Schools teach programming with small flying machines, and pupils of ten and up need one that they can fly indoors from a handset or from their own code. We want a programmable classroom mini quadcopter. It flies among children and furniture, so its blades must be guarded all round. Programs should be able to hold it in place over a floor, measure the distance ahead and below, read coloured cards on the floor, and show coloured light that a whole class can see.

Lessons are short and batteries change often. A pupil must be able to swap the battery without tools, and must not manage to fit it upside down. With the battery out, the craft must be dead. Charging takes place outside the craft. Schools already own USB Micro-B leads, which must fit the data socket.

We are a components maker with our own lines and tooling, and we sell spares. Propellers and motors must therefore be replaceable by a teacher with simple hand tools, without soldering. Use is indoors, in dry rooms at 10 to 35 °C.

| Item | Target or limit |
|---|---|
| Yearly volume | 50,000 |
| Size over everything | at most 155 x 155 x 40 mm |
| Mass with battery | at most 65 g |
| Payload | 5 g |
| Hover on one charge | 7.5 minutes |
| Total thrust | at least 1.5 times the weight with payload |
| Bump on a guard corner | 3 N inward, no blade contact |
| Finger pressing on the top | 10 N, no damage |
| Thumb pushing the battery home | 30 N, no damage |
| Pull before the battery leaves | at least 5 N |

**Design reasoning**

**What the brief fixes**

At its limits the craft weighs 65 + 5 = 70 g, or 0.69 N. Thrust of 1.5 times that is 1.03 N, so each of four rotors must give 0.26 N. I aim for 0.3 N. The other loads are hands: 3 N on a guard corner, 10 N on the top and 30 N on the battery.

**Design decisions**

1. **Rotors of 53.5 mm on a 72 mm square.** Hover power at a given thrust rises as the diameter falls. A 40 mm rotor would draw 53.5/40 = 1.34 times the current and cut an 8 minute hover to about 6. A 65 mm rotor with the same guard would fill the 155 mm limit at a pitch of 77 mm. That leaves 12 mm between the tips, where the housing of the forward sensor alone is 10.4 mm wide.

2. **Direct drive by 8.5 x 20 mm coreless brushed motors.** Brushless motors would last longer, but each needs a three-phase bridge; a brushed one needs a single MOSFET.
   - At 0.3 N the ideal air speed through the disc is √(0.3 / (2 · 1.2 · 0.00225)) = 7.5 m/s, so the ideal power is 2.2 W.
   - The motor's rated 1.2 mN m at 30,000 rpm gives 3.8 W. The blades must then turn about 60 % of it into useful flow, which is fair for this size but needs a thrust test.
   - The motor's two sintered bronze bushes carry the shaft. There is no reducer.

3. **One lithium polymer cell, 3.7 V and 600 mAh.** Hover takes about 4.3 A, or 16 W in all: 0.6 Ah / 4.3 A = 8.4 minutes to empty, for the motors alone. Full throttle takes 8 A, and the 20C cell gives 12 A. Four motors speeding up together could ask 4 × 3.3 = 13 A, so shunts let the processor hold the sum under 10 A, the rating of the fuse.
   - A motor takes about 1 A at 0.14 N, and the power rises with the thrust to the power 1.5. At 59.6 g each rotor carries 0.146 N, so the four take 4 × (0.146 / 0.14)^1.5 = 4.3 A.
   - A 530 mAh cell would be 5 mm shorter and save 1.9 g with its case. But with 0.36 A for lights and logic it would last only 0.53 Ah / 4.42 A = 7.2 minutes.

4. **The battery slides in from the rear between two boards.** Under the belly it would block the floor sensors; on top it would block the light. In the middle it also keeps the weight near the centre. The main board lies below with the flow, range and colour sensors. The upper board lies above with the dome's lights, and carries a small upright board for the forward range sensor.

5. **Upper hull, arms, motor pods and guards are one PP moulding.** Clip-on guards would add joints and mass at the rim, where a bump lands. PP bends and recovers, and is lighter than ABS or PC at the same wall.
   - The hull wall is 0.85 mm. The guard is 1.05 mm thick at its foot, on struts of 1.25 mm.
   - The guard flares outward, which stiffens its lip. At rest the blade tips clear its face by about 1.6 mm.
   - The price is that a broken guard means a new frame.

6. **Motors and propellers push in.** A can drops into its pod from above until 0.2 mm beads close over its edge. They must hold against thrust, against the pull when a propeller is taken off, and against the foot, which pushes the motor upward with 2.6 N when a finger presses on the top. Windows in the pod let a tool prise it out from below. The propeller's bore stops on the shaft's end, leaving 1 mm between hub and pod for a removal fork. Three crush ribs on a 0.92 mm circle grip the 1 mm shaft.

7. **The battery has separate features for holding, stopping and connecting.**
   - Two blades hang from the deck and click 0.55 mm into notches in the pack's sides, with about 1.8 N each (an estimate). With 45° holding flanks and friction of 0.3 they resist 2 · 1.8 · 1.3/0.7 = 6.7 N. Friction at the contacts and at the ribs over the nose adds about 2.4 N, so the pull is about 9 N.
   - The thumb's push ends on two ribs at the corners of the pack's nose, inside the bottom shell. A tab under the pack's tail also meets the shell's tail wall, but that is too thin to take the push alone.
   - Two sprung leaves stay on their fingers for the first 3 mm of travel, so play at the latches doesn't cut the power.
   - A fin on the pack passes a gate in the frame only when the pack is the right way up.

8. **The light comes through a diffusing PC dome.** It is 50.6 x 26.6 mm and rests on four ears, so a finger's push goes into the deck and not into its snap hooks.

9. **The buttons are tongues of the mouldings.** They need no extra pieces. The pairing pad stands 0.3 mm proud of the belly so that a fingertip reaches it.

10. **Leads stay out of the blades' way.** Each twisted pair runs up the pod's duct and along an open channel under the arm, behind two lips, to a keyed plug rated 3.6 A against a 3.3 A peak. A folded ten-way ribbon joins the boards, and lets them open like a book.

11. **The rotors stop by themselves**, so that no child reaches for the battery beside turning blades.
   - If the radio or the pupil's program gives no sign of life for 1 s, the craft comes down at 0.6 m/s, which takes 5 s from a height of 3 m. It cuts its motors on the floor, or after 6 s at the latest.
   - If the flight code itself hangs, a watchdog resets the processor within 0.1 s. Resistors hold the MOSFETs off meanwhile, and the motors stay off until a new command to start.

**How the pieces are made at 50,000 a year**

- Frame and bottom shell: PP, injection moulded. The frame needs a slide for the window in its nose; steel from the cavity shuts off the pod windows. The shell has a straight pull, so its ribs and wells carry draft.
- Light windows: natural PP, moulded in two hands, and heat-staked to the PP shell.
- Dome: diffusing PC, moulded and gated on the skirt that the deck hides.
- Propellers: nylon, moulded in two hands, red in front and black behind to show the heading.
- Sensor cover: black nylon, moulded and heat-staked to the main board.
- Battery case: flame-retardant PC-ABS, two mouldings welded by ultrasound. Its faces are closed over the cell: windows would save about 1 g, but leave the pouch open to a sharp point when the battery is out, and a pierced pouch can catch fire.
- Bumpers: silicone, compression moulded. Each is a pad under the motor and a foot below the pod.
- Battery contacts: phosphor bronze, stamped in a progressive die and plated with gold over nickel.
- Boards: FR4, etched and reflowed.
- Bought: motors with leads, cell, sensors, switches, connectors, 1.4 mm thread-forming screws.

**Assembly**

1. Snap the dome into the frame and turn the frame over.
2. Screw in the upper board with its range board, plug the ribbon into both boards, then screw in the main board: four flanged screws each. Collars on two bosses locate each board.
3. Turn the frame upright, drop a bumper into each pod, thread the leads and press in the motors.
4. Turn it over again, tuck the leads into the arms and plug them in.
5. Fit the bottom shell, with its light windows staked in, by six screws.
6. Press each propeller onto a motor of its own direction.
7. Slide in the battery, pair and test in hover.

**Service**

- Battery: by hand.
- Propeller: with a fork.
- Motor: take out the battery, take off the propeller and the bottom shell, pull the plug, and prise the can up through the pod's window.

**Check against the brief**

| Target | Verdict |
|---|---|
| 50,000 a year | to be worked out: moulded, stamped and reflowed pieces throughout, but no cycle times or assembly hours yet |
| 155 x 155 x 40 mm | met: 138.5 x 138.5 x 34.8 mm |
| 65 g | to be weighed: 59.6 g by calculation, but the chips and buzzer aren't drawn; motors and cell make up about 32 g |
| 5 g payload, thrust 1.5 times the weight | to be tested: 4 × 0.3 N / 0.634 N = 1.9 by calculation |
| 7.5 minutes of hover | to be tested: 7.7 minutes to an empty cell by calculation, with all lights on but no payload. The lights and logic take 0.3 A at 4 V, or about 0.36 A from the cell, and 0.6 Ah / 4.66 A = 0.129 h. With 5 g more it is 0.6 Ah / 5.17 A = 7.0 minutes, a miss: the cell must grow, unless the buyer counts the time without payload |
| 3 N on a guard corner | to be tested: I estimate that 0.45 mm of tip clearance is left |
| 10 N on the top | to be tested: ears, deck, and the motors' beads at 2.6 N each |
| 30 N on the battery | to be tested: 15 N on each stop, with an estimated give of 0.07 mm, or up to 30 N on one if they share unevenly; each bears on a narrow strip, where the pack's corner starts to round |
| Pull of 5 N | to be tested: about 9 N by calculation |
| Tool-free battery, refused upside down, dead when out | met: it pulls out by hand; upside down, pack and fin are 8.7 + 1.1 = 9.8 mm high before a mouth of 8.95 mm; the cell is the only supply |
| Micro-B lead | to be tested: the receptacle is standard, but its mouth lies about 0.8 mm inside the hull, so a lead's grip may meet the wall before the plug is home; the port must then be widened |
| Spares with hand tools | to be tested: nothing is soldered, but the fork must draw a propeller off before the motor's beads let go |
| Blades guarded all round | to be tested with a finger: guard and hull ring the rotors, but at the nose and tail only up to the tips' height, about 30.3 mm; the lip may have to rise there |
| Control, holding place, distances, cards, light for a class | to be tested: sensors and lights are in the circuit, their reach isn't shown |
| 10 to 35 °C | to be tested: hover time in the cold, motors in the heat |

Weak spots that stay open:

- A knock much harder than 3 N brings a blade onto the guard; a stiffer guard or more clearance would cure it.
- A propeller pressed onto a motor of the wrong direction won't lift, so the spares need clear marking, which isn't in the model yet.
- There is no stop button. A radio command cuts the motors, and only pulling the battery cuts everything. If the radio falls silent, the blades may turn for another 7 s while the craft lands. I must ask the buyer whether that will do.
- If the flight code hangs in the air, the craft falls. From 3 m it lands with 0.0596 · 9.81 · 3 = 1.8 J, which can hurt a child below. A landing that starts above 6 · 0.6 = 3.6 m also ends in a fall, from what height is left after 6 s. Either a second controller must land the craft and the 6 s must grow with the height, or the buyer must agree a low height limit.

Besides the open points above, one test holds up the release: switch off the handset in flight, then hang the program, then the flight code, and see each time that the rotors stop.

design.py (build123d, millimetres) builds the pieces and their assembly, and ends with product, the parts list, where each made piece names the folder of its shop programs. Its other words: bodies: what moves as one, the first standing still; joins: how the copies of a body hold; joints: a tree, each at 0 in the pose drawn; holds_by: the pair that keeps a setting, or hand, or load; flexible: thin and springy; stops: copies that meet at the end of a range; followers: pushed along until they touch; cables: drawn only; order: each copy with the way it comes from, and how far; show: about six seconds of the product at work; set: formed after fitting; comes_out: pulls right out; bends: pressed aside as the other moves; limbs: a latch, tab or flap that bends as part of its piece; yearly: how many are made in a year; spec: the ratings, loads, sizes and flows of such a product; drives: what moves each axis; tools: tool points with their payload; balances: it walks, flies, swims or balances. Part 1 of 2:

FILE: design.py
"""Classroom quadcopter with guards, dome light, range, flow and colour sensors. The nose points to -y; +x is the craft's left."""
import functools
import math

from build123d import *


# ---- Rotors
ROTOR = 36  # from the middle to a rotor axis, both ways
CORNERS = {"front left": (1, -1), "front right": (-1, -1), "rear right": (-1, 1), "rear left": (1, 1)}
CLOCKWISE = ("front left", "rear right")
BLADE_ANGLE = {"front left": 44, "front right": 134, "rear right": 39, "rear left": 142}
HUB_D, HUB_Z, HUB_H = 3.7, 27.5, 5.3
HUB_BORE, HUB_BORE_H, HUB_GRIP = 1.04, 2.8, 0.92  # three crush ribs grip the shaft, whose end stops the hub 1 above the pod, for the removal fork
BLADE_UP, BLADE_EDGE, BLADE_CAMBER = 2.8, 0.36, 0.04
# radius, chord in plan, blade angle, thickness
BLADE = [(1.2, 2.2, 32, 1), (3, 3.4, 30, 0.95), (5.5, 5.2, 27, 0.85), (9, 7, 21, 0.8), (14, 8.2, 15.5, 0.75), (19, 7.8, 11.5, 0.7), (22.6, 6.4, 9.5, 0.65), (25, 4.7, 8.5, 0.6), (26.2, 3.1, 8, 0.55), (26.75, 1.4, 8, 0.45)]

# ---- Motor, size 8520
CAN_D, CAN_H, MOTOR_Z = 8.5, 20, 5.3
CAN_WALL, CAP_D, CAP_H = 0.35, 7.98, 1
SHAFT_D, SHAFT_OUT = 1, 5
SLEEVE_D, SLEEVE_Z, BUSH_D, BUSH_H, NECK_H = 2.8, 4.4, 2, 1.5, 0.6
MAGNET_D, MAGNET_H, COIL_D, COIL_WALL, COIL_Z, COIL_H, COMMUTATOR_D = 6.2, 13.5, 7.5, 0.5, 3.2, 15.3, 1.8
LEAD_D = 0.55

# ---- Frame: hull. Plans are the left half, nose to tail, as (x, y, corner radius).
WALL, RIM_Z, DECK_Z = 0.85, 22, 30.3
CEILING_Z = DECK_Z - WALL
NOSE_Y, TAIL_Y, RAIL_Y, RAIL_X, RAIL_RAKE = -39.4, 32, 45, 5.4, 1.6
RIM = [(9.9, -50, 1.5), (9.9, -24, 8), (18.9, -14, 4), (20.3, 0, 100), (18.9, 14, 4), (9.9, 24, 8), (9.9, 50, 1.5)]
DECK = [(5.8, -50, 1.5), (5.8, -25.5, 8), (15.9, -12, 3), (17.2, 0, 80), (15.9, 12.5, 3), (5.8, 26.5, 8), (5.8, 50, 1.5)]
# Control points of a wall's profile: height, share of the way from the rim's plan to the other, y of the nose
SHOULDER = [(RIM_Z, 0, -50), (26.5, 0.14, -50), (29.9, 0.25, -50), (DECK_Z, 1, -50)]
SNOUT_W, SNOUT_Y, SNOUT_Z0, SNOUT_Z1, SNOUT_R = 10.4, -43.3, 15.8, 28.9, 0.8
EYE_W, EYE_H, EYE_Z, BEZEL, BEZEL_OUT, BEZEL_DRAFT = 7.2, 3.2, 19.2, 1.1, 0.6, 32
SNOUT_SLOT_X, SNOUT_SLOT_Y, SNOUT_SLOT = 1.9, -41.3, (1, 1.8)
BROW, BROW_Y = (8.4, 0.7, 0.25), -37.9  # the groove across the nose
BUTTON_Y, BUTTON_R, BUTTON_SLOT, BUTTON_ROOT, BUTTON_RISE = -32.2, 2.1, 0.95, -36.4, 0.5
TONGUE_T, PIP_D, PIP_GAP, ACTION_Y = 0.4, 1.5, 0.15, -31.1

# ---- Frame: guard. One quarter, nose to waist: the lower inner edge (x, y) and the upper outer lip (x, y).
GUARD = [(8.75, 44.4, 5.5, 44.4), (8.85, 47.5, 5.45, 47.5), (9.15, 51, 5.5, 51.7), (10.3, 54.7, 6.6, 56.5), (12.8, 58.4, 9.4, 61.3), (16.4, 61.2, 13.9, 65.2), (20.4, 62.7, 19.2, 67.6),
         (24.5, 63.25, 24.2, 68.35), (29, 63.3, 29, 68.55), (34, 63.3, 34, 68.75), (39, 63.4, 39, 69.05), (44.4, 63.45, 44.7, 69.25), (50.5, 62.3, 52.2, 68), (55.4, 59.6, 58.8, 64.6),
         (59.6, 55.4, 64.6, 58.8), (62.3, 50.5, 68, 52.2), (63.45, 44.4, 69.25, 44.7), (63.4, 39, 69.15, 39), (63.3, 34, 69, 34), (63.3, 29, 68.8, 29), (63.2, 24.2, 68.6, 23.8),
         (62.6, 19.4, 67.5, 17.9), (60.7, 15.2, 64.9, 12.7), (57.7, 12, 61.1, 9), (54.5, 9.4, 58.2, 6.9), (52.4, 5.8, 56.7, 4.2), (51.8, 2.8, 56.4, 2), (51.8, 0, 56.4, 0)]
GUARD_Z, GUARD_FOOT, GUARD_LAND, GUARD_BOW = 27, 1.05, 0.55, (0.2, 0.025)  # the bow is so much, plus so much a millimetre of chord
LIP_LOW, LIP_HIGH, LIP_R0, LIP_R1 = 30.2, 34.8, 46, 87.4  # the lip rises on a cone toward the four corners
TAB_AT, TAB_MID, TAB_Z, TAB_LEAN, TAB_T = 63.3, 28.4, 22.2, 1.2, 1.05
TAB = [(TAB_Z, 2), (22.5, 2.45), (23.2, 2.8), (26, 3.7), (26.7, 4.2), (28, 5.8)]  # height, half width
STRUT_ANGLE, STRUT_T, STRUT_Z, STRUT_SEAM, STRUT_TOP = 120.5, 1.25, (RIM_Z, 22.8), 26.15, 27.8

# ---- Frame: pod and arm, along the diagonal from the rotor axis toward the hull
POD_Z0, POD_Z1, POD_R0, POD_R1, POD_FLOOR, POD_BORE = 3.3, 26.5, 5.05, 5.3, 4.3, 8.45
WINDOW_Z, LEG_W0, LEG_W1 = 21.2, 6.3, 6.8
POD_BEAD, BEAD_Z, PAD_FROM = 0.2, MOTOR_Z + CAN_H + 0.2, LEG_W1 / 2 + 0.05
FOOT_BOSS_D, FOOT_BOSS_Z, FOOT_D, BUMPER_D = 4.2, 2.7, 2, 4.4
DUCT = [(4.1, 5.95, 1.8), (11, 6.6, 1.95), (13, 6.8, 2.75), (WINDOW_Z, 8.95, 2.9), (POD_Z1, 9.05, 2.95)]  # height, reach, half width
DUCT_WALL, DUCT_R, PORT_W, PORT_Z = 0.75, 0.7, 3.2, 16.5
ARM_W, ARM_TOP, ARM_WALL, ARM_R, ARM_END = 3.6, 26.2, 0.8, 1.1, 28.65
ARM_BLEND, ARM_BLEND_LEAN = [(24.9, -0.04), (25.8, 0.08), (26.6, 0.36), (27.3, 0.85), (27.9, 1.5), (28.4, 2.2)], 11  # along the arm, and how far it has swollen there
WIRE_LIPS, WIRE_LIP, WIRE_LIP_T, WIRE_SLOT_W = ((10.8, 1), (23.9, -1)), 1, 0.7, 2.1

# ---- Dome
DOME_A, DOME_B, DOME_Y, DOME_POWER, DOME_WALL, DOME_RISE, DOME_PLAY, DOME_LEAD_IN = 13.3, 25.3, 0.7, 1.9, 1.1, 3, 0.2, 0.3
HOOK_YS, HOOK_W, HOOK_T, HOOK_BARB, HOOK_Z, HOOK_TIP_Z = (-7.2, 14.5), 2.4, 1.05, 0.65, 24.2, 22.8
KEEPER_W, KEEPER_T, EAR_W, EAR_IN, EAR_OUT, EAR_Y = 3.2, 0.85, 2.4, 1.2, 1.4, -11

# ---- Screws and boards
SCREW_D, PILOT_D, CLEAR_D, BOSS_D, FLANGE_D, BOARD_SCREW_L, SHELL_SCREW_L, SCREW_PITCH = 1.4, 1.1, 1.6, 3, 4, 4, 5, 0.45  # threads and lengths
COLLAR_D, COLLAR_H, COLLAR_HOLE = 2.25, 0.6, 2.4  # two bosses of each screwed part end in a collar that locates it
BOARD_T, MAIN_Z, UPPER_Z = 0.8, 10.9, 24.6
MAIN_TOP, UPPER_TOP = MAIN_Z + BOARD_T, UPPER_Z + BOARD_T
PILLARS = [(15.3 * sx, 11.3 * sy) for sx, sy in CORNERS.values()]
UPPER_SCREWS = [(sx * x, y) for x, y in ((6.1, -26.5), (12.4, -14.3)) for sx in (1, -1)]
SHELL_SCREWS = [(sx * x, y) for x, y in ((5.75, -35.4), (16.6, -6.6), (16.6, 6.6)) for sx in (1, -1)]
MAIN_COLLARS, UPPER_COLLARS, SHELL_COLLARS = PILLARS[::2], UPPER_SCREWS[2:], SHELL_SCREWS[::5]
RIM_PILOT_X, RIM_PILOT_H, RIB_T = 18.3, 1.2, 0.7
MAIN_PLAN = [(6.3, -30.8, 3), (6.3, -22.6, 1), (9.4, -22.6, 1), (9.4, -16.4, 0.5), (11, -13.8, 0.6), (17.6, -13.8, 2.3), (17.6, -9.15, 1), (11.9, -9.15, 0.6), (11.9, -4.05, 0.6), (18.1, -4.05, 0.6),
             (18.1, 4.05, 0.6), (11.9, 4.05, 0.6), (11.9, 9.15, 0.6), (17.6, 9.15, 1), (17.6, 13.8, 2.3), (11, 13.8, 0.6), (9.4, 16.4, 0.5), (9.4, 20.5, 1), (8.2, 24.2, 1), (5, 24.2, 1), (3.6, 21.4, 1)]
UPPER_PLAN = [(3.9, -39.8, 0.5), (3.9, -33.4, 0.6), (8, -33.4, 3), (8, -23.6, 0.6), (5.8, -23.6, 0.5), (5.8, -21.6, 0.5), (9, -21.6, 0.6), (14.8, -15.1, 1), (14.8, -13.7, 0.5), (12.6, -11.4, 1), (4, -11.4, 2), (4, 5.5, 3)]
RANGE_W, RANGE_Y, RANGE_Z0 = 8.2, UPPER_PLAN[0][1], 16.6
HEADER_PINS, HEADER_PITCH, HEADER_PIN, HEADER_HOLE, HEADER_Y, HEADER_Z = 5, 1.27, 0.4, 0.65, -37.7, 22.7
SOCKET_X, SOCKET_Y, SOCKET, PLUG_PITCH, SOCKET_HOLE = 7, 11.9, (4.2, 4.2, 3.2), 1.25, 0.5  # 1.25 mm wire-to-board header
USB_X, USB = -18.5, (5, 7.5, 2.5)  # USB Micro-B receptacle, mouth 6.9 x 1.85
USB_LEGS, USB_LEG_D, USB_HOLE = [(x, y) for x in (1.6, 4) for y in (2.8, -2.8)], 0.65, 0.85  # from the mouth
PAIR_X, SWITCH, PLUNGER_D, PLUNGER_H, SWITCH_TRAVEL = 15.4, (3, 4, 1.4), 1.6, 0.5, 0.25
TOF, TOF_Y, FLOW, LENS_D = (4.4, 2.4, 1), -7.4, (6, 6, 2.2), 4.2
LAMP, LAMP_Y, COLOUR_Y, NAV = (3.5, 3.5, 1.5), 14.7, 18.4, (8.1, 20.2)
RIBBON_WAYS, RIBBON_PITCH, RIBBON_T, RIBBON_SOCKET, RIBBON_MAIN_Y, RIBBON_UPPER_Y = 10, 0.5, 0.3, (7.6, 3.2, 1.2), -28.4, -30
RIBBON_IN, RIBBON_STIFF = 2, 6  # of each stiffened end, in the socket and in all

# ---- Bottom shell
SHELL_WALL, FLOOR_Z, BELLY_Z = 0.7, 6.9, 5.8
SHELL_RIM = [(9.9, NOSE_Y, 3), *RIM[1:-1], (8.7, 30.7, 2.5)]
SHELL_FLOOR = [(6.4, -27, 1.5), (6.4, -23, 4), (16.4, -13.1, 3), (17.7, 0, 90), (16.4, 13.1, 3), (6.4, 23.8, 8), (5.6, 28.2, 1.5)]
BILGE = [(RIM_Z, 0, NOSE_Y), (14, 0.12, -39.1), (8.2, 0.17, -31.5), (7.2, 0.32, -27.9), (FLOOR_Z, 1, -27)]
CHIN_Y = -36.8
KEEL_W, KEEL_Y, KEEL_Z = 6.4, -34.5, 10.3
BELLY = [(3.3, -27.2, 0.6), (3.3, -21.6, 3), (13.2, -12.6, 2.5), (13.2, 12.6, 2.5), (3.3, 22, 3), (3.3, 26.4, 1.2)]
WELL_D, WELL_TOP_D, WELL_FLOOR = 3.25, 2.85, 1.4
COLOUR_WINDOW, COLOUR_WINDOW_Y = (4.7, 7.2), 16.3
LIGHT_X, LIGHT_Y, LIGHT_Z = 10.2, 16.6, 11.6
LIGHT_STUD, LIGHT_STUD_D = (11.6, 18), 1.2
STAKE_PROUD, STAKE_HEAD, STAKE_PLAY = 1.5, 2, 0.12  # a stud's free length and its head, in diameters; its play in the hole
USB_PORT_X, USB_PORT_W = -17.2, 8.2
PAIR_Y, PAIR_R, PAIR_ROOT = -1.8, 1.2, 3.7
PAIR_PAD_Z, PAIR_RIB_X = BELLY_Z - 0.3, 16.9
LEDGE_X, LEDGE_RAMP, GUIDE_Z, GUIDE_FLARE, SILL_Y, SILL_LEAD_IN = 12.25, (1.8, 0.8), 18, (2, 0.9), 29.9, 0.3
STOP_GUSSET_X, STOP_GUSSET_Y, STOP_GUSSET_Z = 1.2, (24.8, 29.4), 12.9
NOSE_STOP_X, NOSE_STOP_T, NOSE_STOP_PLAY = 6.7, 0.6, 0.05  # two stops for the battery's nose, beside the main board's tongue
COVER, COVER_WALL, COVER_PLAY = (23.6, 22), 0.7, 0.2
COVER_STUDS, COVER_HOLE = [(10.4 * sx, 9.6 * sy) for sx, sy in CORNERS.values()], 1
VENT, VENT_X, VENT_PITCH, VENT_COUNT = (3, 0.8), 8.2, 1.6, 9

# ---- Battery: 3.7 V, 600 mAh
PACK_Z0, PACK_Z1, PACK_WALL, PACK_X, PACK_PLAY = 13.1, 21.8, 0.95, 13.1, 0.2
PACK_FLOOR, PACK_SEAM, BAY_X, BAY_Z = PACK_Z0 + PACK_WALL, PACK_Z1 - PACK_WALL, PACK_X + PACK_PLAY, PACK_Z0 - 0.05
PACK_NOSE_X, PACK_NOSE_Y, PACK_GRIP_X, NOTCH_DEPTH = 8.2, -27.5, 9.3, 0.6  # nose and notch
NOTCH = [(PACK_X, -0.1 - NOTCH_DEPTH, 0.3), (PACK_X - NOTCH_DEPTH, -0.1, 0.2), (PACK_X - NOTCH_DEPTH, 0.4, 0.2), (PACK_X, 0.4 + 2 * NOTCH_DEPTH, 0.3)]
PACK = [(PACK_NOSE_X, PACK_NOSE_Y, 1.5), (PACK_NOSE_X, -20.3, 1), (PACK_X, -17.3, 1.5), *NOTCH, (PACK_X, 30, 1.2), (PACK_GRIP_X, 30, 0.5), (PACK_GRIP_X, 37.6, 1.5), (0, 39.6, 30)]
KEY, KEY_Y = (3, 2.2, 1.6), 30.35
FIN, FIN_GATE_W = (1, 8, 1.1), 6  # a fin on the pack's nose, and its gate in the frame's tail
PACK_LEAD_IN, LID_LEAD_IN, WELD_RIDGE = (1.5, 0.55), (0.9, 0.45), (0.5, 0.3)
CELL, CELL_Y = (23, 45, 6.1), 6.1  # under the lid stay 0.1 for its tape and 0.6 for swelling
CELL_PLAY = 0.35  # a side, behind the notches; the pouch may be 0.5 over its width
PAD_BOARD, PAD_BOARD_PLAY, FINGER, FINGER_BEVEL, BULKHEAD = (14.2, 8.6), 0.1, (4.4, 5.2), 0.7, (1, 2.2)
PAD_BOARD_Y = PACK_NOSE_Y + PACK_WALL + 0.05 + PAD_BOARD_PLAY + PAD_BOARD[1] / 2
PAD_POST, CELL_LEAD = (5.7, -1.4), (3.6, 2.5)  # on the pad board
LEAF_X, LEAF_W, LEAF_TIP_W, LEAF_T, LEAF_R, LEAF_TAIL_W, LEAF_HOLE, LEAF_SLOT, LEAF_FORK = 4.1, 3.4, 2.6, 0.4, 1.2, 0.8, 1.6, 0.5, 7.5
LEAF_ROOT_Y, LEAF_FOOT, LEAF_TIP, LEAF_DROP, LEAF_TAIL, LEAF_NECK, LEAF_FREE = -4.8, 2.5, 0.7, 30, 1.65, 0.1, 4
LEAF_RAMP, LEAF_RISE, LEAF_CLIMB, LEAF_KNEE = 7.5, 4, 6, 9  # low under the cell, then up to the finger
LEAF_HOLE_Y = LEAF_ROOT_Y - 0.45  # room for the bend of the tails
LANE_W, LANE_Z, LANE_END_Y = 4.8, PACK_FLOOR + 0.7, -15.4
LATCH_W, LATCH_T, LATCH_Z0, LATCH_Z1, LATCH_GRIP, LATCH_GUSSET = 7, (1, 1.4), 18.6, 20.6, 0.55, 1
STOP_RIB_X, STOP_RIB_Y, TOP_GUIDE_X, RIB_RAMP = 6.2, -22.6, 11.7, 0.5


# ---------------------------------------------------------------- helpers
def both_sides(half):
    """A whole plan from its left half."""
    return [*half, *((-x, y, r) for x, y, r in reversed(half) if x)]


def corners(plan):
    """Each corner with the directions of the sides that meet in it, and its turn."""
    for k, (x, y, r) in enumerate(plan):
        here = Vector(x, y)
        come, go = (here - Vector(*plan[k - 1][:2])).normalized(), (Vector(*plan[(k + 1) % len(plan)][:2]) - here).normalized()
        yield here, r, come, go, math.atan2(come.cross(go).Z, come.dot(go))


def inset(plan, by):
    """The plan with every side moved inward."""
    out = []
    for here, r, come, go, turn in corners(plan):
        point = here + Vector(0, 0, 1).cross(come + go).normalized() * (by / math.cos(turn / 2))
        out.append((point.X, point.Y, r and max(r - by * math.copysign(1, turn), 0.3)))
    return out


def outline(plan, z=0):
    """The closed outline of a plan, with its corners rounded."""
    arcs, up = [], Vector(0, 0, z)
    for here, r, come, go, turn in corners(plan):
        run, sag = r * math.tan(abs(turn) / 2), r / math.cos(turn / 2) - r
        arcs.append((here + up - come * run, here + up + (go - come).normalized() * sag, here + up + go * run))
    edges = []
    for arc, following in zip(arcs, arcs[1:] + arcs[:1]):
        if (arc[0] - arc[2]).length > 1e-6:
            edges.append(Edge.make_three_point_arc(*arc))
        edges.append(Edge.make_line(arc[2], following[0]))
    return Wire(edges)


def rectangle(w, l, r=0, x=0, y=0):
    return [(x + sx * w / 2, y + sy * l / 2, r) for sx, sy in ((1, -1), (1, 1), (-1, 1), (-1, -1))]


def prism(plan, z0, z1, draft=0):
    """A plan drawn from z0 to z1, narrowing by the draft angle."""
    if not draft:
        return Solid.extrude(Face(outline(plan, z0)), (0, 0, z1 - z0))
    return Solid.make_loft([outline(plan, z0), outline(inset(plan, abs(z1 - z0) * math.tan(math.radians(draft))), z1)], ruled=True)


def block(x0, x1, y0, y1, z0, z1):
    return Solid.make_box(abs(x1 - x0), abs(y1 - y0), abs(z1 - z0), Plane((min(x0, x1), min(y0, y1), min(z0, z1))))


def post(x, y, z0, z1, d0, d1=None):
    """A round post or bore, d0 across at z0 and d1 at z1."""
    plane = Plane((x, y, z0), z_dir=(0, 0, math.copysign(1, z1 - z0)))
    return Solid.make_cone(d0 / 2, d1 / 2, abs(z1 - z0), plane) if d1 else Solid.make_cylinder(d0 / 2, abs(z1 - z0), plane)


def stud(x, y, root, face, d, staked):
    """A stud from its root through the far face of the other piece: long as moulded, or with its head heat-staked on that face."""
    proud = math.copysign(STAKE_PROUD * d, face - root)
    if not staked:
        return post(x, y, root, face + proud, d)
    return post(x, y, root, face, d).fuse(post(x, y, face, face + proud / STAKE_HEAD ** 2, STAKE_HEAD * d))


def slab(plane, points, t0, t1):
    """A polygon in a plane, drawn from t0 to t1 along its normal."""
    return Solid.extrude(Face(Wire.make_polygon([plane.from_local_coords((u, v, t0)) for u, v in points])), plane.z_dir * (t1 - t0))


def turned(points):
    """A profile of (radius, height) revolved about z."""
    return Solid.revolve(Face(Wire.make_polygon([(r, 0, z) for r, z in points])), 360, Axis.Z)


def cap(d, rise):
    """A spherical cap on z = 0."""
    r = (d * d / 4 + rise * rise) / (2 * rise)
    return Pos(0, 0, rise - r) * Solid.make_sphere(r, angle1=math.degrees(math.asin(1 - rise / r)))


def tub(rim, base, profile, depth):
    """A tub blended from the plan of its rim to that of its base; with a depth, the surface that far under its skin, run out past the rim."""
    way, span, plans = math.copysign(1, profile[-1][0] - profile[0][0]), rim[3][0] - base[3][0], []
    for k, (z, share, nose) in enumerate(profile):
        legs = [(p, q) for p, q in zip(profile, profile[1:])][max(k - 1, 0):k + 1]
        leans = [math.atan2(span * (q[1] - p[1]), abs(q[0] - p[0])) for p, q in legs]
        lean, far = sum(leans) / len(leans), depth / math.cos((leans[-1] - leans[0]) / 2)
        sink = 0.5 * bool(depth) if k == 0 else far * math.sin(lean) if k < len(profile) - 1 else depth
        plan = inset(both_sides([tuple(a + (b - a) * share for a, b in zip(p, q)) for p, q in zip(rim, base)]), far * math.cos(lean))
        rake = min((legs[-1][1][2] - legs[0][0][2]) / abs(legs[-1][1][0] - legs[0][0][0]), 2) * (k > 0)
        for end in (0, -1):
            plan[end] = (plan[end][0], nose + depth * math.hypot(1, rake) - sink * rake, plan[end][2])
        plans.append((plan, z - way * sink))
    rows = [[([p + Vector(0, 0, z) for p in (here - come * r * math.tan(abs(turn) / 2), here, here + go * r * math.tan(abs(turn) / 2))], math.cos(turn / 2)) for here, r, come, go, turn in corners(plan)] for plan, z in plans]
    faces = [Face(outline(*plans[0])), Face(outline(*plans[-1]))]
    for k in range(len(rows[0])):
        faces.append(Face.make_bezier_surface([row[k][0] for row in rows], [[1, row[k][1], 1] for row in rows]))
        faces.append(Face.make_bezier_surface([[row[k - 1][0][2], row[k][0][0]] for row in rows]))
    return Solid(Shell(faces))


def u_slot(x, y, r, root_y, z0, z1):
    """The slot that frees a button's tongue."""
    with BuildPart() as slot:
        with BuildSketch(Plane.XY.offset(z0)):
            for radius, mode in ((r + BUTTON_SLOT, Mode.ADD), (r, Mode.SUBTRACT)):
                with Locations((x, y)):
                    Circle(radius, mode=mode)
                with Locations((x, (y + root_y) / 2)):
                    Rectangle(2 * radius, abs(root_y - y), mode=mode)
            with Locations(*[(x + side * (r + BUTTON_SLOT / 2), root_y) for side in (1, -1)]):
                Circle(BUTTON_SLOT / 2)
        extrude(amount=z1 - z0)
    return slot.part


# ---------------------------------------------------------------- frame
@functools.cache
def hull(depth=0):
    return tub(RIM, DECK, SHOULDER, depth)


def rail_end(end):
    """What is raked off a rail's skirt, where the guard leaves it."""
    return slab(Plane.YZ, [(end * y, z) for y, z in ((RAIL_Y, GUARD_Z - 0.2), (RAIL_Y - RAIL_RAKE, RIM_Z), (RAIL_Y - RAIL_RAKE, RIM_Z - 1), (RAIL_Y, RIM_Z - 1))], -RIM[0][0] - 0.5, RIM[0][0] + 0.5)


def lip_height(x, y):
    return LIP_LOW + (LIP_HIGH - LIP_LOW) * max(math.hypot(x, y) - LIP_R0, 0) / (LIP_R1 - LIP_R0)


def guard_stations():
    """Along the left guard from nose to tail: the section's plane, its width and its height."""
    for xi, yi, xo, yo in [(a, -b, c, -d) for a, b, c, d in GUARD] + GUARD[-2::-1]:
        out = Vector(xo - xi, yo - yi)
        yield Plane((xi, yi, GUARD_Z), x_dir=out, z_dir=out.cross(Vector(0, 0, 1))), out.length, lip_height(xo, yo) - GUARD_Z


def bowed(a, b):
    """Three points of an arc from a to b that bows in toward the rotor."""
    bow = GUARD_BOW[0] / math.dist(a, b) + GUARD_BOW[1]
    return a, ((a[0] + b[0]) / 2 - bow * (b[1] - a[1]), (a[1] + b[1]) / 2 + bow * (b[0] - a[0])), b


def guard():
    """The flared band round the two left rotors."""
    sections = []
    for plane, w, h in guard_stations():
        inner, outer = bowed((0, GUARD_LAND), (w - GUARD_LAND, h)), bowed((GUARD_FOOT, 0), (w, h - GUARD_LAND))
        sections.append(plane * Wire([Edge.make_line((0, 0), inner[0]), Edge.make_three_point_arc(*inner), Edge.make_line(inner[2], (w, h)), Edge.make_line((w, h), outer[2]),
                                      Edge.make_three_point_arc(*outer[::-1]), Edge.make_line(outer[0], (0, 0))]))
    return Solid.make_loft(sections)


def pod_place(corner):
    """A pod's frame: the origin under its rotor, x toward the hull."""
    sx, sy = CORNERS[corner]
    return Location((sx * ROTOR, sy * ROTOR, 0), math.degrees(math.atan2(-sy, -sx)))


def duct(depth=0, top=POD_Z1):
    """The lead duct on the pod's inner side, or the surface that far under its skin."""
    rows = [(top if z == POD_Z1 else z + depth * (z < POD_FLOOR), reach - depth, half - depth) for z, reach, half in DUCT]
    return Solid.make_loft([outline(rectangle(reach - 2, 2 * half, DUCT_R * (not depth), reach / 2 + 1), z) for z, reach, half in rows], ruled=True)


def leg_slab():
    """What stays of the pod between its two windows."""
    return slab(Plane.YZ, [(-LEG_W0 / 2, 0), (LEG_W0 / 2, 0), (LEG_W1 / 2, WINDOW_Z), (-LEG_W1 / 2, WINDOW_Z)], -8, 8)


def arm_section(depth, bottom):
    half, top, r = ARM_W / 2 - depth, ARM_TOP - depth, ARM_R - 0.7 * depth
    lean = (top - bottom) * math.tan(math.radians(0.7))
    return both_sides([(half, bottom, 0), (half - lean, top, r)])


def arm(depth, bottom, u0, u1):
    """A length of the arm, or the surface that far under its skin."""
    return Plane.YZ * prism(arm_section(depth, bottom), u0, u1)


def arm_blend():
    """The arm swells into the hull, on sections that lean with its wall."""
    lean = Rot(0, ARM_BLEND_LEAN, 0)
    return Solid.make_loft([Pos(u, 0, RIM_Z) * lean * Pos(0, 0, -RIM_Z) * (Plane.YZ * outline(arm_section(-grow, RIM_Z - 1))) for u, grow in ARM_BLEND]) & block(20, 35, -6, 6, RIM_Z, DECK_Z)


def wire_lip(u, side, z0, z1):
    inner = ARM_W / 2 - ARM_WALL
    return block(u - WIRE_LIP / 2, u + WIRE_LIP / 2, side * (inner - WIRE_LIP), side * (inner + 0.05), z0, z1)


def tab(inner, outer, bottom, top):
    """In a pod's frame: a tab that hangs from the guard, between two faces that lean with it."""
    turn = Rot(0, 0, 135)
    half = lambda z: next(w0 + (w1 - w0) * (z - z0) / (z1 - z0) for (z0, w0), (z1, w1) in zip(TAB, TAB[1:]) if z <= z1)
    out = lambda z: TAB_AT - ROTOR - TAB_LEAN * (GUARD_Z + 0.3 - z) / (GUARD_Z + 0.3 - TAB_Z)
    ring = lambda z: Wire.make_polygon([(TAB_MID - ROTOR + s * half(z), out(z) + t, z) for s, t in ((-1, inner), (1, inner), (1, outer), (-1, outer))])
    return turn * Solid.make_loft([ring(z) for z in (bottom, *(z for z, _ in TAB if bottom < z < top), top)], ruled=True)


@functools.cache
def pod():
    """Motor pod with its duct, arm, two struts and their tabs."""
    with BuildPart() as part:
        add(turned([(0, POD_Z0), (POD_R0, POD_Z0), (POD_R1, POD_Z1), (0, POD_Z1)]))
        fillet(part.edges().filter_by(GeomType.CIRCLE).sort_by(Axis.Z)[0], 1.3)
        add(block(-8, 8, -8, 8, 0, WINDOW_Z) - leg_slab(), mode=Mode.SUBTRACT)
        add(duct())
        add(post(0, 0, POD_Z0 + 0.1, FOOT_BOSS_Z, FOOT_BOSS_D, FOOT_BOSS_D - 0.6))
        add(arm(0, RIM_Z, DUCT[-1][1] - 0.5, ARM_END))
        reach = lambda at: (at - ROTOR) / math.cos(math.radians(135 - STRUT_ANGLE))
        end = reach(TAB_AT - TAB_LEAN + 0.4)  # a strut runs down to the foot of its tab
        side = slab(Plane.XZ, [(4.6, STRUT_Z[0]), (end - 2.5, STRUT_Z[1]), (end - 1, TAB_Z + 0.1), (end, TAB_Z + 0.1), (reach(TAB_AT + 0.5), STRUT_TOP), (4.6, POD_Z1 - 0.1)], -1, 1)
        half = [(STRUT_T / 2 - 0.07, RIM_Z - 0.5), (STRUT_T / 2, STRUT_SEAM), (STRUT_T / 2 - 0.04, STRUT_TOP + 0.5)]
        strut = Rot(0, 0, -STRUT_ANGLE) * (side & slab(Plane.YZ, half + [(-v, z) for v, z in reversed(half)], 0, 40))
        hanger = tab(0, TAB_T, TAB_Z, GUARD_Z + 0.45)
        add([strut.moved(Rot(0, 0, 2 * STRUT_ANGLE)), strut, hanger, hanger.mirror(Plane.XZ)])
        # the bore has draft; the legs grip the can at its foot, and two pads over the windows grip it at its top and catch over its edge with flanks of about 20 degrees
        r = POD_BORE / 2
        add(turned([(0, POD_FLOOR), (r - 0.03, POD_FLOOR), (r + 0.18, POD_Z1 - 0.5), (r + 0.4, POD_Z1), (0, POD_Z1)]), mode=Mode.SUBTRACT)
        top, catch = MOTOR_Z + CAN_H, CAN_D / 2 - POD_BEAD
        pad = turned([(r + 0.02, WINDOW_Z), (r + 0.4, WINDOW_Z), (r + 0.4, POD_Z1 - 0.55), (r + 0.2, POD_Z1 - 0.1), (catch, BEAD_Z + 0.05), (catch, BEAD_Z - 0.05), (r - 0.02, top - 0.3)])
        add(pad - block(-8, 8, -PAD_FROM, PAD_FROM, 0, 30))
        add(duct(DUCT_WALL), mode=Mode.SUBTRACT)
        add(post(0, 0, 0, POD_FLOOR, FOOT_D), mode=Mode.SUBTRACT)
        add(block(5.5, 10, -PORT_W / 2, PORT_W / 2, PORT_Z, RIM_Z - 0.2), mode=Mode.SUBTRACT)
    return part.part


def channel():
    """The arm's open channel, less the two lips that keep the leads in, with a slot over each lip."""
    with BuildPart() as part:
        add(arm(ARM_WALL, RIM_Z - 1, 7.5, ARM_END + 0.8))
        for u, side in WIRE_LIPS:
            add(wire_lip(u, side, RIM_Z, RIM_Z + WIRE_LIP_T), mode=Mode.SUBTRACT)
            add(wire_lip(u, side, RIM_Z + WIRE_LIP_T, ARM_TOP + 0.05))
            add(block(u - WIRE_LIP / 2, u + WIRE_LIP / 2, -WIRE_SLOT_W / 2, WIRE_SLOT_W / 2, ARM_TOP - ARM_WALL - ARM_R / 2, ARM_TOP + 0.05))
    return part.part


def oval(grow, z, share=1):
    """The dome's outline, grown all round and scaled."""
    wave = lambda v: math.copysign(abs(v) ** (2 / DOME_POWER), v)
    turns = [k * math.pi / 12 for k in range(24)]
    points = [(share * (DOME_A + grow) * wave(math.cos(t)), DOME_Y + share * (DOME_B + grow) * wave(math.sin(t)), z) for t in turns]
    return Wire([Edge.make_spline(points, periodic=True, parameters=list(range(25)))])


def dome_edge(y, side):
    """An upright plane at the dome's edge, square to it: outward, and up."""
    u = (y - DOME_Y) / DOME_B
    v = (1 - abs(u) ** DOME_POWER) ** (1 / DOME_POWER)
    out = Vector(side * v ** (DOME_POWER - 1) / DOME_A, math.copysign(abs(u) ** (DOME_POWER - 1), u) / DOME_B)
    return Plane((side * DOME_A * v, y, 0), x_dir=out, z_dir=out.cross(Vector(0, 0, 1)))


def blade(plane, points, w, draft=0.6):
    """A profile of (outward, height) in an upright plane, w wide at its lowest point and widening upward."""
    low = min(z for _, z in points)
    half = lambda z: w / 2 + (z - low) * math.tan(math.radians(draft))
    return Solid.make_loft([Wire.make_polygon([plane.from_local_coords((u, z, side * half(z))) for u, z in points]) for side in (1, -1)], ruled=True)


HOOKS = [dome_edge(y, side) for y in HOOK_YS for side in (1, -1)]
EARS = [dome_edge(EAR_Y, side) for side in (1, -1)] + [dome_edge(DOME_Y + end * DOME_B, 1) for end in (1, -1)]


def latch_ridge():
    """The plan of the ridge that clicks into the pack's notch, with 27 degrees to lead it in and 45 to hold it."""
    crest, front, rise = PACK_X - LATCH_GRIP, NOTCH[1][1] + 0.03 - NOTCH_DEPTH + LATCH_GRIP, LATCH_GRIP + PACK_PLAY + 0.15
    return [(crest, front, 0.2), (crest + rise, front - rise, 0), (crest + rise, front + 0.4 + 2 * rise, 0), (crest, front + 0.4, 0.2)]


def latch():
    """The left one of two spring blades that hang beside the battery. Each presses with about 1.8 N as the pack slides by; with the leaves' friction they hold it with about 9 N."""
    (tip, root), ridge = LATCH_T, latch_ridge()
    with BuildPart() as part:
        add(blade(Plane.XZ, [(BAY_X + 0.11, LATCH_Z0), (BAY_X + 0.11 + tip, LATCH_Z0), (BAY_X + root, CEILING_Z + 0.1), (BAY_X, CEILING_Z + 0.1)], LATCH_W))
        add(slab(Plane.XZ, [(PACK_X, LATCH_Z1), (BAY_X + 0.09, LATCH_Z1), (BAY_X + 0.18, DECK_Z), (PACK_X, DECK_Z)], -ridge[1][1], -ridge[2][1]), mode=Mode.SUBTRACT)  # draft over the ridge
        add(prism(ridge, LATCH_Z0, LATCH_Z1))
    return part.part


def hold_down(x0, x1, y, z):
    """A cross rib over the battery, with a ramp toward the tail."""
    half = RIB_T / 2
    profile = [(-half, z), (0.1, z), (half + 0.15, z + RIB_RAMP), (half + 0.25, DECK_Z), (-half - 0.1, DECK_Z)]
    return Pos((x0 + x1) / 2, y, 0) * blade(Plane.YZ, profile, abs(x1 - x0))


def collar(x, y, z):
    """A spigot under a boss, with a lead-in; the screw passes freely through it."""
    r, bore = COLLAR_D / 2, SCREW_D / 2
    return Pos(x, y, z) * turned([(bore, 0), (bore, -COLLAR_H), (r - 0.15, -COLLAR_H), (r, 0.3 - COLLAR_H), (r, 0)])


def snout(depth=0):
    """The range sensor's housing at the tip of the nose, or the surface that far under its skin."""
    y, top, back = SNOUT_Y + depth, SNOUT_Z1 - depth, NOSE_Y + (2 if depth else WALL / 2)
    side = Wire([Edge.make_line((back, SNOUT_Z0 - depth), (y - 0.12, SNOUT_Z0 - depth)), Edge.make_line((y - 0.12, SNOUT_Z0 - depth), (y, top - 1)),
                 Edge.make_three_point_arc((y, top - 1), (y + 0.3, top - 0.3), (y + 1, top)), Edge.make_line((y + 1, top), (back, top)), Edge.make_line((back, top), (back, SNOUT_Z0 - depth))])
    across = Solid.extrude(Face(Plane.YZ.offset(-SNOUT_W) * side), (2 * SNOUT_W, 0, 0))
    half = SNOUT_W / 2 - depth
    plan = lambda grow, front: both_sides([(half + grow, front, SNOUT_R * (not depth)), (half + grow, NOSE_Y + 5, 0)])
    return across & Solid.make_loft([outline(plan(0.15, y - 0.12), 14), outline(plan(0, y + 0.04), 30)], ruled=True)


def eye(grow, y0, y1, draft=0):
    """The window in the snout."""
    return Plane.XZ * prism(rectangle(EYE_W + 2 * grow, EYE_H + 2 * grow, 0.6 + grow, 0, EYE_Z), -y0, -y1, draft)


def pilot(x, y, z, depth):
    """A cored hole with a lead-in, for a thread-forming screw driven upward."""
    return Pos(x, y, z) * turned([(0, 0), (SCREW_D / 2, 0), (PILOT_D / 2 + 0.02, 0.25), (PILOT_D / 2 + 0.02 - depth / 80, depth), (0, depth)])


def make_frame():
    """Top shell, arms, pods, struts and guards in one moulding."""
    with BuildPart() as part:
        # hull: shoulders that run on as rails to the guards, a wall at the nose and one at the tail
        add(hull() & block(-30, 30, -RAIL_Y, RAIL_Y, 0, 40))
        add(hull(WALL), mode=Mode.SUBTRACT)
        add([rail_end(end) for end in (1, -1)], mode=Mode.SUBTRACT)
        add(block(-RAIL_X, RAIL_X, TAIL_Y, 60, 0, 40), mode=Mode.SUBTRACT)
        inside = [prism(rectangle(24, WALL - 0.1, 0, 0, y), RIM_Z, 31, -0.6) for y in (NOSE_Y + WALL / 2, TAIL_Y - WALL / 2)]
        # pillars for the main board, a rib behind its switch, bosses for the upper board and the shell
        inside += [post(x, y, MAIN_TOP, 31, BOSS_D - 0.05, BOSS_D + 0.3) for x, y in PILLARS]
        inside.append(prism(rectangle(1.4, RIB_T, 0, PAIR_RIB_X, PAIR_Y), MAIN_TOP, 31, -0.55))
        inside += [post(x, y, UPPER_TOP, 31, BOSS_D - 0.1, BOSS_D) for x, y in UPPER_SCREWS]
        inside += [post(x, y, RIM_Z, 31, BOSS_D - 0.2, BOSS_D) for x, y in SHELL_SCREWS]
        # a rib ties each pillar to the wall, and runs on below the rim to pilot the shell's wall
        for x, y in PILLARS:
            web = [(abs(x), RIM_Z - RIM_PILOT_H), (RIM_PILOT_X - 0.5, RIM_Z - RIM_PILOT_H), (RIM_PILOT_X - 0.05, RIM_Z - 0.4), (RIM_PILOT_X, RIM_Z), (20, RIM_Z), (20, DECK_Z), (abs(x), DECK_Z)]
            inside.append(Pos(0, y, 0) * blade(Plane.XZ, [(math.copysign(u, x), z) for u, z in web], RIB_T))
        # two gussets behind each latch stiffen the deck that it hangs from
        inside += [prism(rectangle(6, RIB_T, 0, sx * (BAY_X + 3.5), sy * PAIR_Y), CEILING_Z - LATCH_GUSSET, DECK_Z, -1) for sx, sy in CORNERS.values()]
        # ribs that keep the battery down: at the rear bosses, and over its nose, against the push of the leaves
        boss_x, boss_y = SHELL_SCREWS[4]
        inside += [hold_down(side * TOP_GUIDE_X, side * (boss_x - 1), boss_y, RIM_Z) for side in (1, -1)]
        inside += [hold_down(side * STOP_RIB_X, side * 14, STOP_RIB_Y, RIM_Z) for side in (1, -1)]
        for feature in inside:
            add(feature & hull(WALL / 2) if feature.bounding_box().min.Z >= RIM_Z - 0.1 else (feature & hull(WALL / 2)) + (feature & block(-30, 30, -30, 30, 0, RIM_Z)))
        add([hold_down(side * (STOP_RIB_X + 0.05), side * PACK_NOSE_X, STOP_RIB_Y, PACK_Z1 + 0.02) & block(-9, 9, -30, 0, 0, RIM_Z + RIB_RAMP) for side in (1, -1)])
        add([collar(x, y, z) for places, z in ((MAIN_COLLARS, MAIN_TOP), (UPPER_COLLARS, UPPER_TOP), (SHELL_COLLARS, RIM_Z)) for x, y in places])
        # the battery's latches, and the gate through which its fin passes only when it is the right way up
        spring = latch()
        add([spring, spring.mirror(Plane.YZ)])
        gate = FIN_GATE_W / 2
        add(slab(Plane.XZ, [(-gate - 0.4, RIM_Z - 0.1), (gate + 0.4, RIM_Z - 0.1), (gate, PACK_Z1 + FIN[2] + 0.3), (-gate, PACK_Z1 + FIN[2] + 0.3)], 2 - TAIL_Y, -1 - TAIL_Y), mode=Mode.SUBTRACT)
        add(slab(Plane.YZ, [(-60, 20), (NOSE_Y, 20), (NOSE_Y + 0.15, 32), (-60, 32)], -RAIL_X, RAIL_X), mode=Mode.SUBTRACT)
        # the dome's opening, with four ears for it to lie on and four keepers for its hooks
        add(Solid.extrude(Face(oval(DOME_PLAY, CEILING_Z)), (0, 0, 2)), mode=Mode.SUBTRACT)
        add([blade(at, [(-EAR_IN, CEILING_Z - WALL), (EAR_OUT - WALL, CEILING_Z - WALL), (EAR_OUT, CEILING_Z), (-EAR_IN, CEILING_Z)], EAR_W) for at in EARS])
        keeper = [(DOME_PLAY + 0.06, HOOK_Z + 0.05), (DOME_PLAY + KEEPER_T, HOOK_Z + 0.05), (DOME_PLAY + KEEPER_T + 0.06, CEILING_Z + 0.1), (DOME_PLAY + 0.01, CEILING_Z + 0.1)]
        add([blade(at, keeper, KEEPER_W) for at in HOOKS])
        # snout with its bezel, window and two slots, and the groove behind it
        add(prism(rectangle(*BROW[:2], 0.3, 0, BROW_Y), DECK_Z, DECK_Z - BROW[2], 10), mode=Mode.SUBTRACT)
        add(snout())
        add(eye(BEZEL, SNOUT_Y + 0.4, SNOUT_Y - BEZEL_OUT, BEZEL_DRAFT))
        add(snout(WALL), mode=Mode.SUBTRACT)
        add(eye(0, SNOUT_Y + 1.2, SNOUT_Y - 1), mode=Mode.SUBTRACT)
        add([prism(rectangle(*SNOUT_SLOT, 0.4, side * SNOUT_SLOT_X, SNOUT_SLOT_Y), SNOUT_Z1 - 2, SNOUT_Z1 + 1) for side in (1, -1)], mode=Mode.SUBTRACT)
        # action button: a thinned tongue with a domed pad above and a pip below
        add(block(-BUTTON_R - 0.3, BUTTON_R + 0.3, BUTTON_ROOT - 0.5, BUTTON_Y - 1.2, CEILING_Z - 0.1, DECK_Z - TONGUE_T), mode=Mode.SUBTRACT)
        add(u_slot(0, BUTTON_Y, BUTTON_R, BUTTON_ROOT, CEILING_Z - 0.5, DECK_Z + 1), mode=Mode.SUBTRACT)
        add(Pos(0, BUTTON_Y, DECK_Z) * cap(2 * BUTTON_R - 0.2, BUTTON_RISE))
        add(post(0, ACTION_Y, CEILING_Z, UPPER_TOP + SWITCH[2] + PLUNGER_H + PIP_GAP, PIP_D, PIP_D - 0.2))
        # pods, arms and guards
        add([pod_place(corner) * pod() for corner in CORNERS])
        add([pod_place(corner) * arm_blend() - hull(WALL / 2) for corner in CORNERS])
        add([pod_place(corner) * channel() for corner in CORNERS], mode=Mode.SUBTRACT)
        band = guard()
        add([band, band.mirror(Plane.YZ)])
        add([pilot(x, y, z, depth) for places, z, depth in ((PILLARS, MAIN_TOP, 5), (UPPER_SCREWS, UPPER_TOP, 3.8), (SHELL_SCREWS, RIM_Z, 6.6)) for x, y in places], mode=Mode.SUBTRACT)
    return part.part

def dome_cap(depth):
    """The dome's crown and skirt, or the surface that far under its skin."""
    rim_z, foot_z = DECK_Z + 0.15 - 0.8 * depth, CEILING_Z - depth
    rise = DECK_Z + 0.15 + DOME_RISE - depth - rim_z
    rings = [oval(-depth, rim_z + rise * (1 - share ** 2.6), share) for share in (1, 0.93, 0.82, 0.66, 0.48, 0.3, 0.14, 0.05)]
    skirt = [oval(-depth, foot_z)] if depth else [oval(0, foot_z + DOME_LEAD_IN), oval(-DOME_LEAD_IN, foot_z)]
    return Solid.make_loft(rings).fuse(Solid.make_loft([rings[0], *skirt], ruled=True))


def make_dome():
    """Milky light dome; it lies on the ears in the deck's opening, and four hooks snap 0.4 under the keepers."""
    hook = [(0.05 - HOOK_T, HOOK_TIP_Z), (-0.2, HOOK_TIP_Z), (HOOK_BARB, HOOK_Z - 0.2), (HOOK_BARB, HOOK_Z), (0.07, HOOK_Z), (0.02, CEILING_Z + DOME_LEAD_IN + 0.05), (-HOOK_T, CEILING_Z + DOME_LEAD_IN + 0.05)]
    with BuildPart() as part:
        add(dome_cap(0))
        add(dome_cap(DOME_WALL), mode=Mode.SUBTRACT)
        add([blade(at, hook, HOOK_W) for at in HOOKS])
    return part.part


# ---------------------------------------------------------------- bottom shell, light windows, sensor cover
@functools.cache
def bilge(depth=0):
    return tub(SHELL_RIM, SHELL_FLOOR, BILGE, depth)


def belly(depth=0):
    """The raised pad under the sensors and the keel that runs from it up the nose, or the surface that far under their skin."""
    start, half = BELLY[0][1], KEEL_W / 2 - 0.3 - depth
    keel = [(start + 1.5, BELLY_Z + depth), (start + 0.3 * depth, BELLY_Z + depth), (KEEL_Y + depth, KEEL_Z + 0.55 * depth), (KEEL_Y + depth, KEEL_Z + 1.7 + 0.5 * depth),
            (start, FLOOR_Z + 0.45 + 1.2 * depth), (start + 1.5, FLOOR_Z + 0.2 + depth)]
    return prism(inset(both_sides(BELLY), depth), FLOOR_Z + 0.2 + depth, BELLY_Z + depth, 10).fuse(slab(Plane.YZ, keel, -half, half))


def light_pocket(sx, sy):
    """The notch for a navigation light's window, in a lower corner of the shell."""
    return prism(rectangle(10, 10, 0, sx * (LIGHT_X + 5), sy * (LIGHT_Y + 5)), LIGHT_Z, BELLY_Z + 0.5, -1)


def usb_port():
    return prism(rectangle(6, USB_PORT_W - 0.2, 0.5, USB_PORT_X - 3), MAIN_Z + 0.1, BELLY_Z, -1)


def screw_well(x, y, depth=0):
    """The counterbore of a shell screw, or the surface that far round it."""
    return post(x, y, BELLY_Z + 0.5, RIM_Z - WELL_FLOOR + min(2 * depth, WELL_FLOOR), WELL_D + 2 * depth, WELL_TOP_D + 2 * depth)


def battery_bay():
    """The mouth for the battery, with a lead-in on its sill."""
    return slab(Plane.YZ, [(14, BAY_Z), (SILL_Y, BAY_Z), (SILL_Y + 3 * SILL_LEAD_IN, BAY_Z - 2 * SILL_LEAD_IN), (40, BAY_Z), (40, 30), (14, 30)], -BAY_X, BAY_X)


def chin():
    """The ledge that shuts the snout from below."""
    return prism(rectangle(SNOUT_W, CHIN_Y - SNOUT_Y, 0.6, 0, (CHIN_Y + SNOUT_Y) / 2), SNOUT_Z0 - 0.1, SNOUT_Z0 - 0.9, 2)


def make_shell():
    with BuildPart() as part:
        add(bilge())
        add(belly())
        add(bilge(SHELL_WALL), mode=Mode.SUBTRACT)
        add(belly(SHELL_WALL), mode=Mode.SUBTRACT)
        inside = [screw_well(x, y, 0.75) for x, y in SHELL_SCREWS]
        inside += [prism(rectangle(3, 2.4, 0, x + math.copysign(2.5, x), y), BELLY_Z, RIM_Z, 0.7) for x, y in SHELL_SCREWS]
        # ramped rails that carry the battery at the sill's height, ribs that guide it (the rear pair flared), and a roof over each light window
        for x, y in SHELL_SCREWS[2:]:
            side, (run, drop), (lead, flare) = math.copysign(1, x), LEDGE_RAMP, GUIDE_FLARE
            inside.append(prism(rectangle(2.6, SHELL_WALL, 0, side * (LEDGE_X + 1.6), y), BAY_Z - 0.1, BELLY_Z, -0.7))
            rail = [(-1.2, BELLY_Z), (run + 0.5, BELLY_Z), (run + 0.4, BAY_Z - drop), (0.4, BAY_Z), (-1.1, BAY_Z)]
            inside.append(Pos(side * (LEDGE_X + SHELL_WALL / 2), y, 0) * blade(Plane.YZ, rail, SHELL_WALL + 0.15, -0.6))
            guide = [(BAY_X, -0.3), (BAY_X + 2, -0.3), *([(BAY_X + 2, lead - 0.5), (BAY_X + flare, lead)] if y > 0 else [(BAY_X + 2, 0.3)]), (BAY_X, 0.3)]
            inside.append(prism([(side * u, y + v, 0) for u, v in guide][::int(side)], GUIDE_Z, BELLY_Z, -0.55))
        inside += [block(sx * LIGHT_X, sx * 20, sy * LIGHT_Y, sy * 26, LIGHT_Z, LIGHT_Z + SHELL_WALL) for sx, sy in CORNERS.values()]
        gusset = slab(Plane.YZ, [(STOP_GUSSET_Y[0], FLOOR_Z), (32, FLOOR_Z), (32, STOP_GUSSET_Z), (STOP_GUSSET_Y[1], STOP_GUSSET_Z)], -5, 5)
        inside += [gusset & prism(rectangle(0.55, 10, 0, side * STOP_GUSSET_X, 28), STOP_GUSSET_Z, FLOOR_Z, -0.7) for side in (1, -1)]
        # the thumb's push ends on a stop at each corner of the battery's nose: a cross rib off the side wall, braced to the front screw's well
        face, well, wall = PACK_NOSE_Y - NOSE_STOP_PLAY, SHELL_SCREWS[0][1], SHELL_RIM[0][0]
        stop = [(NOSE_STOP_X, well), (NOSE_STOP_X + NOSE_STOP_T, well), (NOSE_STOP_X + NOSE_STOP_T, face - NOSE_STOP_T), (wall, face - NOSE_STOP_T), (wall, face), (NOSE_STOP_X, face)]
        inside += [prism([(side * x, y, 0) for x, y in stop][::side], GUIDE_Z, BELLY_Z, -0.55) for side in (1, -1)]
        room = bilge(SHELL_WALL / 2) + belly(SHELL_WALL / 2)
        for feature in inside:
            add(feature & room)
        add([screw_well(x, y) for x, y in SHELL_SCREWS], mode=Mode.SUBTRACT)
        add([post(x, y, RIM_Z - 2, RIM_Z + 1, CLEAR_D) for x, y in SHELL_SCREWS], mode=Mode.SUBTRACT)
        add([post(x, y, RIM_Z - COLLAR_H - 0.05, RIM_Z, COLLAR_HOLE, COLLAR_HOLE + 0.05) for x, y in SHELL_COLLARS], mode=Mode.SUBTRACT)
        add(battery_bay(), mode=Mode.SUBTRACT)
        # the nose is notched for the snout, and carries the chin under it
        add(block(-SNOUT_W / 2 - 0.25, SNOUT_W / 2 + 0.25, SNOUT_Y, NOSE_Y + 1.5, SNOUT_Z0 - 0.1, RIM_Z + 1), mode=Mode.SUBTRACT)
        add(chin())
        add(block(-SNOUT_W / 2, SNOUT_W / 2, NOSE_Y + 1.5, NOSE_Y + 2.2, SNOUT_Z0 - 0.5, SNOUT_Z0 + 1.2))
        add([prism(rectangle(*SNOUT_SLOT, 0.4, side * SNOUT_SLOT_X, SNOUT_SLOT_Y), SNOUT_Z0 - 2, SNOUT_Z0) for side in (1, -1)], mode=Mode.SUBTRACT)
        # openings for the sensor cover, the colour sensors, the service port and the lights
        add(prism(rectangle(COVER[0] + 2 * COVER_PLAY, COVER[1] + 2 * COVER_PLAY, 1.2), 5, 8), mode=Mode.SUBTRACT)
        add([prism(rectangle(*COLOUR_WINDOW, 0.6, 0, side * COLOUR_WINDOW_Y), 5, 8) for side in (1, -1)], mode=Mode.SUBTRACT)
        add(usb_port(), mode=Mode.SUBTRACT)
        add([light_pocket(sx, sy) for sx, sy in CORNERS.values()], mode=Mode.SUBTRACT)
        add([post(sx * LIGHT_STUD[0], sy * LIGHT_STUD[1], LIGHT_Z, BAY_Z, LIGHT_STUD_D + STAKE_PLAY) for sx, sy in CORNERS.values()], mode=Mode.SUBTRACT)
        # pairing button: a long tongue with a pip inside, and a pad outside that stands proud of the belly
        add(u_slot(PAIR_X, PAIR_Y, PAIR_R, PAIR_ROOT, 5, 9), mode=Mode.SUBTRACT)
        add(post(PAIR_X, PAIR_Y, FLOOR_Z + 0.3, MAIN_Z - SWITCH[2] - PLUNGER_H - PIP_GAP, PIP_D, PIP_D - 0.2))
        add(post(PAIR_X, PAIR_Y, FLOOR_Z + 0.4, PAIR_PAD_Z, 2 * PAIR_R - 0.15, 2 * PAIR_R - 0.5))
    return part.part


def make_light_window(hand=1, staked=True):
    """Navigation light window for the front left and rear right corners (hand 1), or for the other two (hand -1). It is natural PP, like the roof that it is staked to; the notch clocks it."""
    with BuildPart() as part:
        add(bilge() & prism(rectangle(9, 9, 0, hand * (LIGHT_X + 4.55), -LIGHT_Y - 4.55), LIGHT_Z, BELLY_Z, 1))
        add(stud(hand * LIGHT_STUD[0], -LIGHT_STUD[1], LIGHT_Z, LIGHT_Z + SHELL_WALL, LIGHT_STUD_D, staked))
    return part.part


def tof_well(depth=0):
    """The funnel in front of the bottom range sensor, or the surface that far round it."""
    return prism(rectangle(8.6 + 2 * depth, 4.6 + 2 * depth, 1.3 + depth, 0, TOF_Y), BELLY_Z, BELLY_Z + 2.6 + depth, 8)


def make_sensor_cover(staked=True):
    """Slotted black cover over the flow and range sensors; four studs are heat-staked through the main board."""
    plan = rectangle(*COVER, 1.1)
    with BuildPart() as part:
        add(prism(plan, MAIN_Z, BELLY_Z, 1))
        add(prism(inset(plan, COVER_WALL), MAIN_Z, BELLY_Z + COVER_WALL, 1), mode=Mode.SUBTRACT)
        for x, y in COVER_STUDS:
            add(prism(rectangle(1.7, 1.7, 0.4, x + math.copysign(0.1, x), y + math.copysign(0.1, y)), MAIN_Z, BELLY_Z + 0.3, -0.6))
            add(stud(x, y, MAIN_Z, MAIN_TOP, COVER_HOLE - STAKE_PLAY, staked))
        add(tof_well(COVER_WALL))
        add(tof_well(), mode=Mode.SUBTRACT)
        add(prism(rectangle(TOF[0] + 1, TOF[1] + 0.4, 0.5, 0, TOF_Y), BELLY_Z, MAIN_Z), mode=Mode.SUBTRACT)
        add(prism(rectangle(8.8, 8.6, 0.8), BELLY_Z + 0.3, BELLY_Z + 0.3 + COVER_WALL, 3))
        add(prism(rectangle(7.4, 7.4, 0.6), BELLY_Z, BELLY_Z + 0.3, 20), mode=Mode.SUBTRACT)
        with BuildSketch(Plane.XY.offset(BELLY_Z)):
            Circle(LENS_D / 2 + 0.2)
            with GridLocations(2 * VENT_X, VENT_PITCH, 2, VENT_COUNT):
                Rectangle(*VENT)
            with GridLocations(21.1, 13.6, 2, 2):
                Rectangle(0.8, 3.4)
            with Locations((3.3, 5.9), (-3.3, 5.9)):
                Rectangle(0.8, 2.8)
            with Locations((3.3, -3.95), (-3.3, -3.95)):
                Rectangle(0.8, 1.1)
        extrude(amount=1.2, mode=Mode.SUBTRACT)
    return part.part


# ---------------------------------------------------------------- rotors
def blade_line(chord, angle, hand):
    """Trailing edge, middle and leading edge of a blade's camber line, as (across, up)."""
    rise = chord / 2 * math.tan(math.radians(angle))
    return (-hand * chord / 2, BLADE_UP - rise), (0, BLADE_UP + BLADE_CAMBER * chord), (hand * chord / 2, BLADE_UP + rise)


def make_propeller(hand=1):
    """Two twisted blades on a domed hub; hand 1 lifts when it turns anticlockwise, -1 clockwise."""
    sections = []
    for r, chord, angle, thick in BLADE:
        line = blade_line(chord, angle, hand)
        top, under = ([(r, v, z + side * t / 2) for (v, z), t in zip(line, (BLADE_EDGE, thick, BLADE_EDGE))] for side in (1, -1))
        sections.append(Wire([Edge.make_spline(top, parameters=[0, 1, 2]), Edge.make_line(top[2], under[2]), Edge.make_spline(under[::-1], parameters=[0, 1, 2]), Edge.make_line(under[0], top[0])]))
    blade = Solid.make_loft(sections)
    with BuildPart() as part:
        with BuildSketch(Plane.XZ):
            with BuildLine():
                Polyline((0, HUB_H), (0, HUB_BORE_H), (HUB_BORE / 2, HUB_BORE_H), (HUB_BORE / 2, 0.3), (HUB_BORE / 2 + 0.2, 0), (HUB_D / 2, 0), (HUB_D / 2, HUB_H - HUB_D / 2))
                RadiusArc((HUB_D / 2, HUB_H - HUB_D / 2), (0, HUB_H), -HUB_D / 2)
            make_face()
        revolve(axis=Axis.Z)
        with PolarLocations(0, 3):
            add(slab(Plane.XZ, [(HUB_BORE / 2, 0.3), (HUB_GRIP / 2, 0.7), (HUB_GRIP / 2, HUB_BORE_H), (HUB_BORE, HUB_BORE_H), (HUB_BORE, 0.3)], -0.12, 0.12))
        with PolarLocations(0, 2):
            add(blade)
    return part.part


def make_bumper():
    """Silicone pad under a motor; its stem is the craft's foot."""
    with BuildPart() as part:
        with BuildSketch(Plane.XZ):
            Polygon((0, 0), (FOOT_D / 2 - 0.1, 0), (FOOT_D / 2 - 0.03, POD_FLOOR), (BUMPER_D / 2, POD_FLOOR), (BUMPER_D / 2, MOTOR_Z), (0, MOTOR_Z), align=None)
        revolve(axis=Axis.Z)
        fillet(part.edges().filter_by(GeomType.CIRCLE).sort_by(Axis.Z)[0], 0.6)
    return part.part


def round_part(*profiles):
    with BuildPart() as part:
        for profile in profiles:
            with BuildSketch(Plane.XZ):
                Polygon(*profile, align=None)
            revolve(axis=Axis.Z)
    return part.part


def ring(inner, outer, z0, z1):
    return [(inner / 2, z0), (outer / 2, z0), (outer / 2, z1), (inner / 2, z1)]
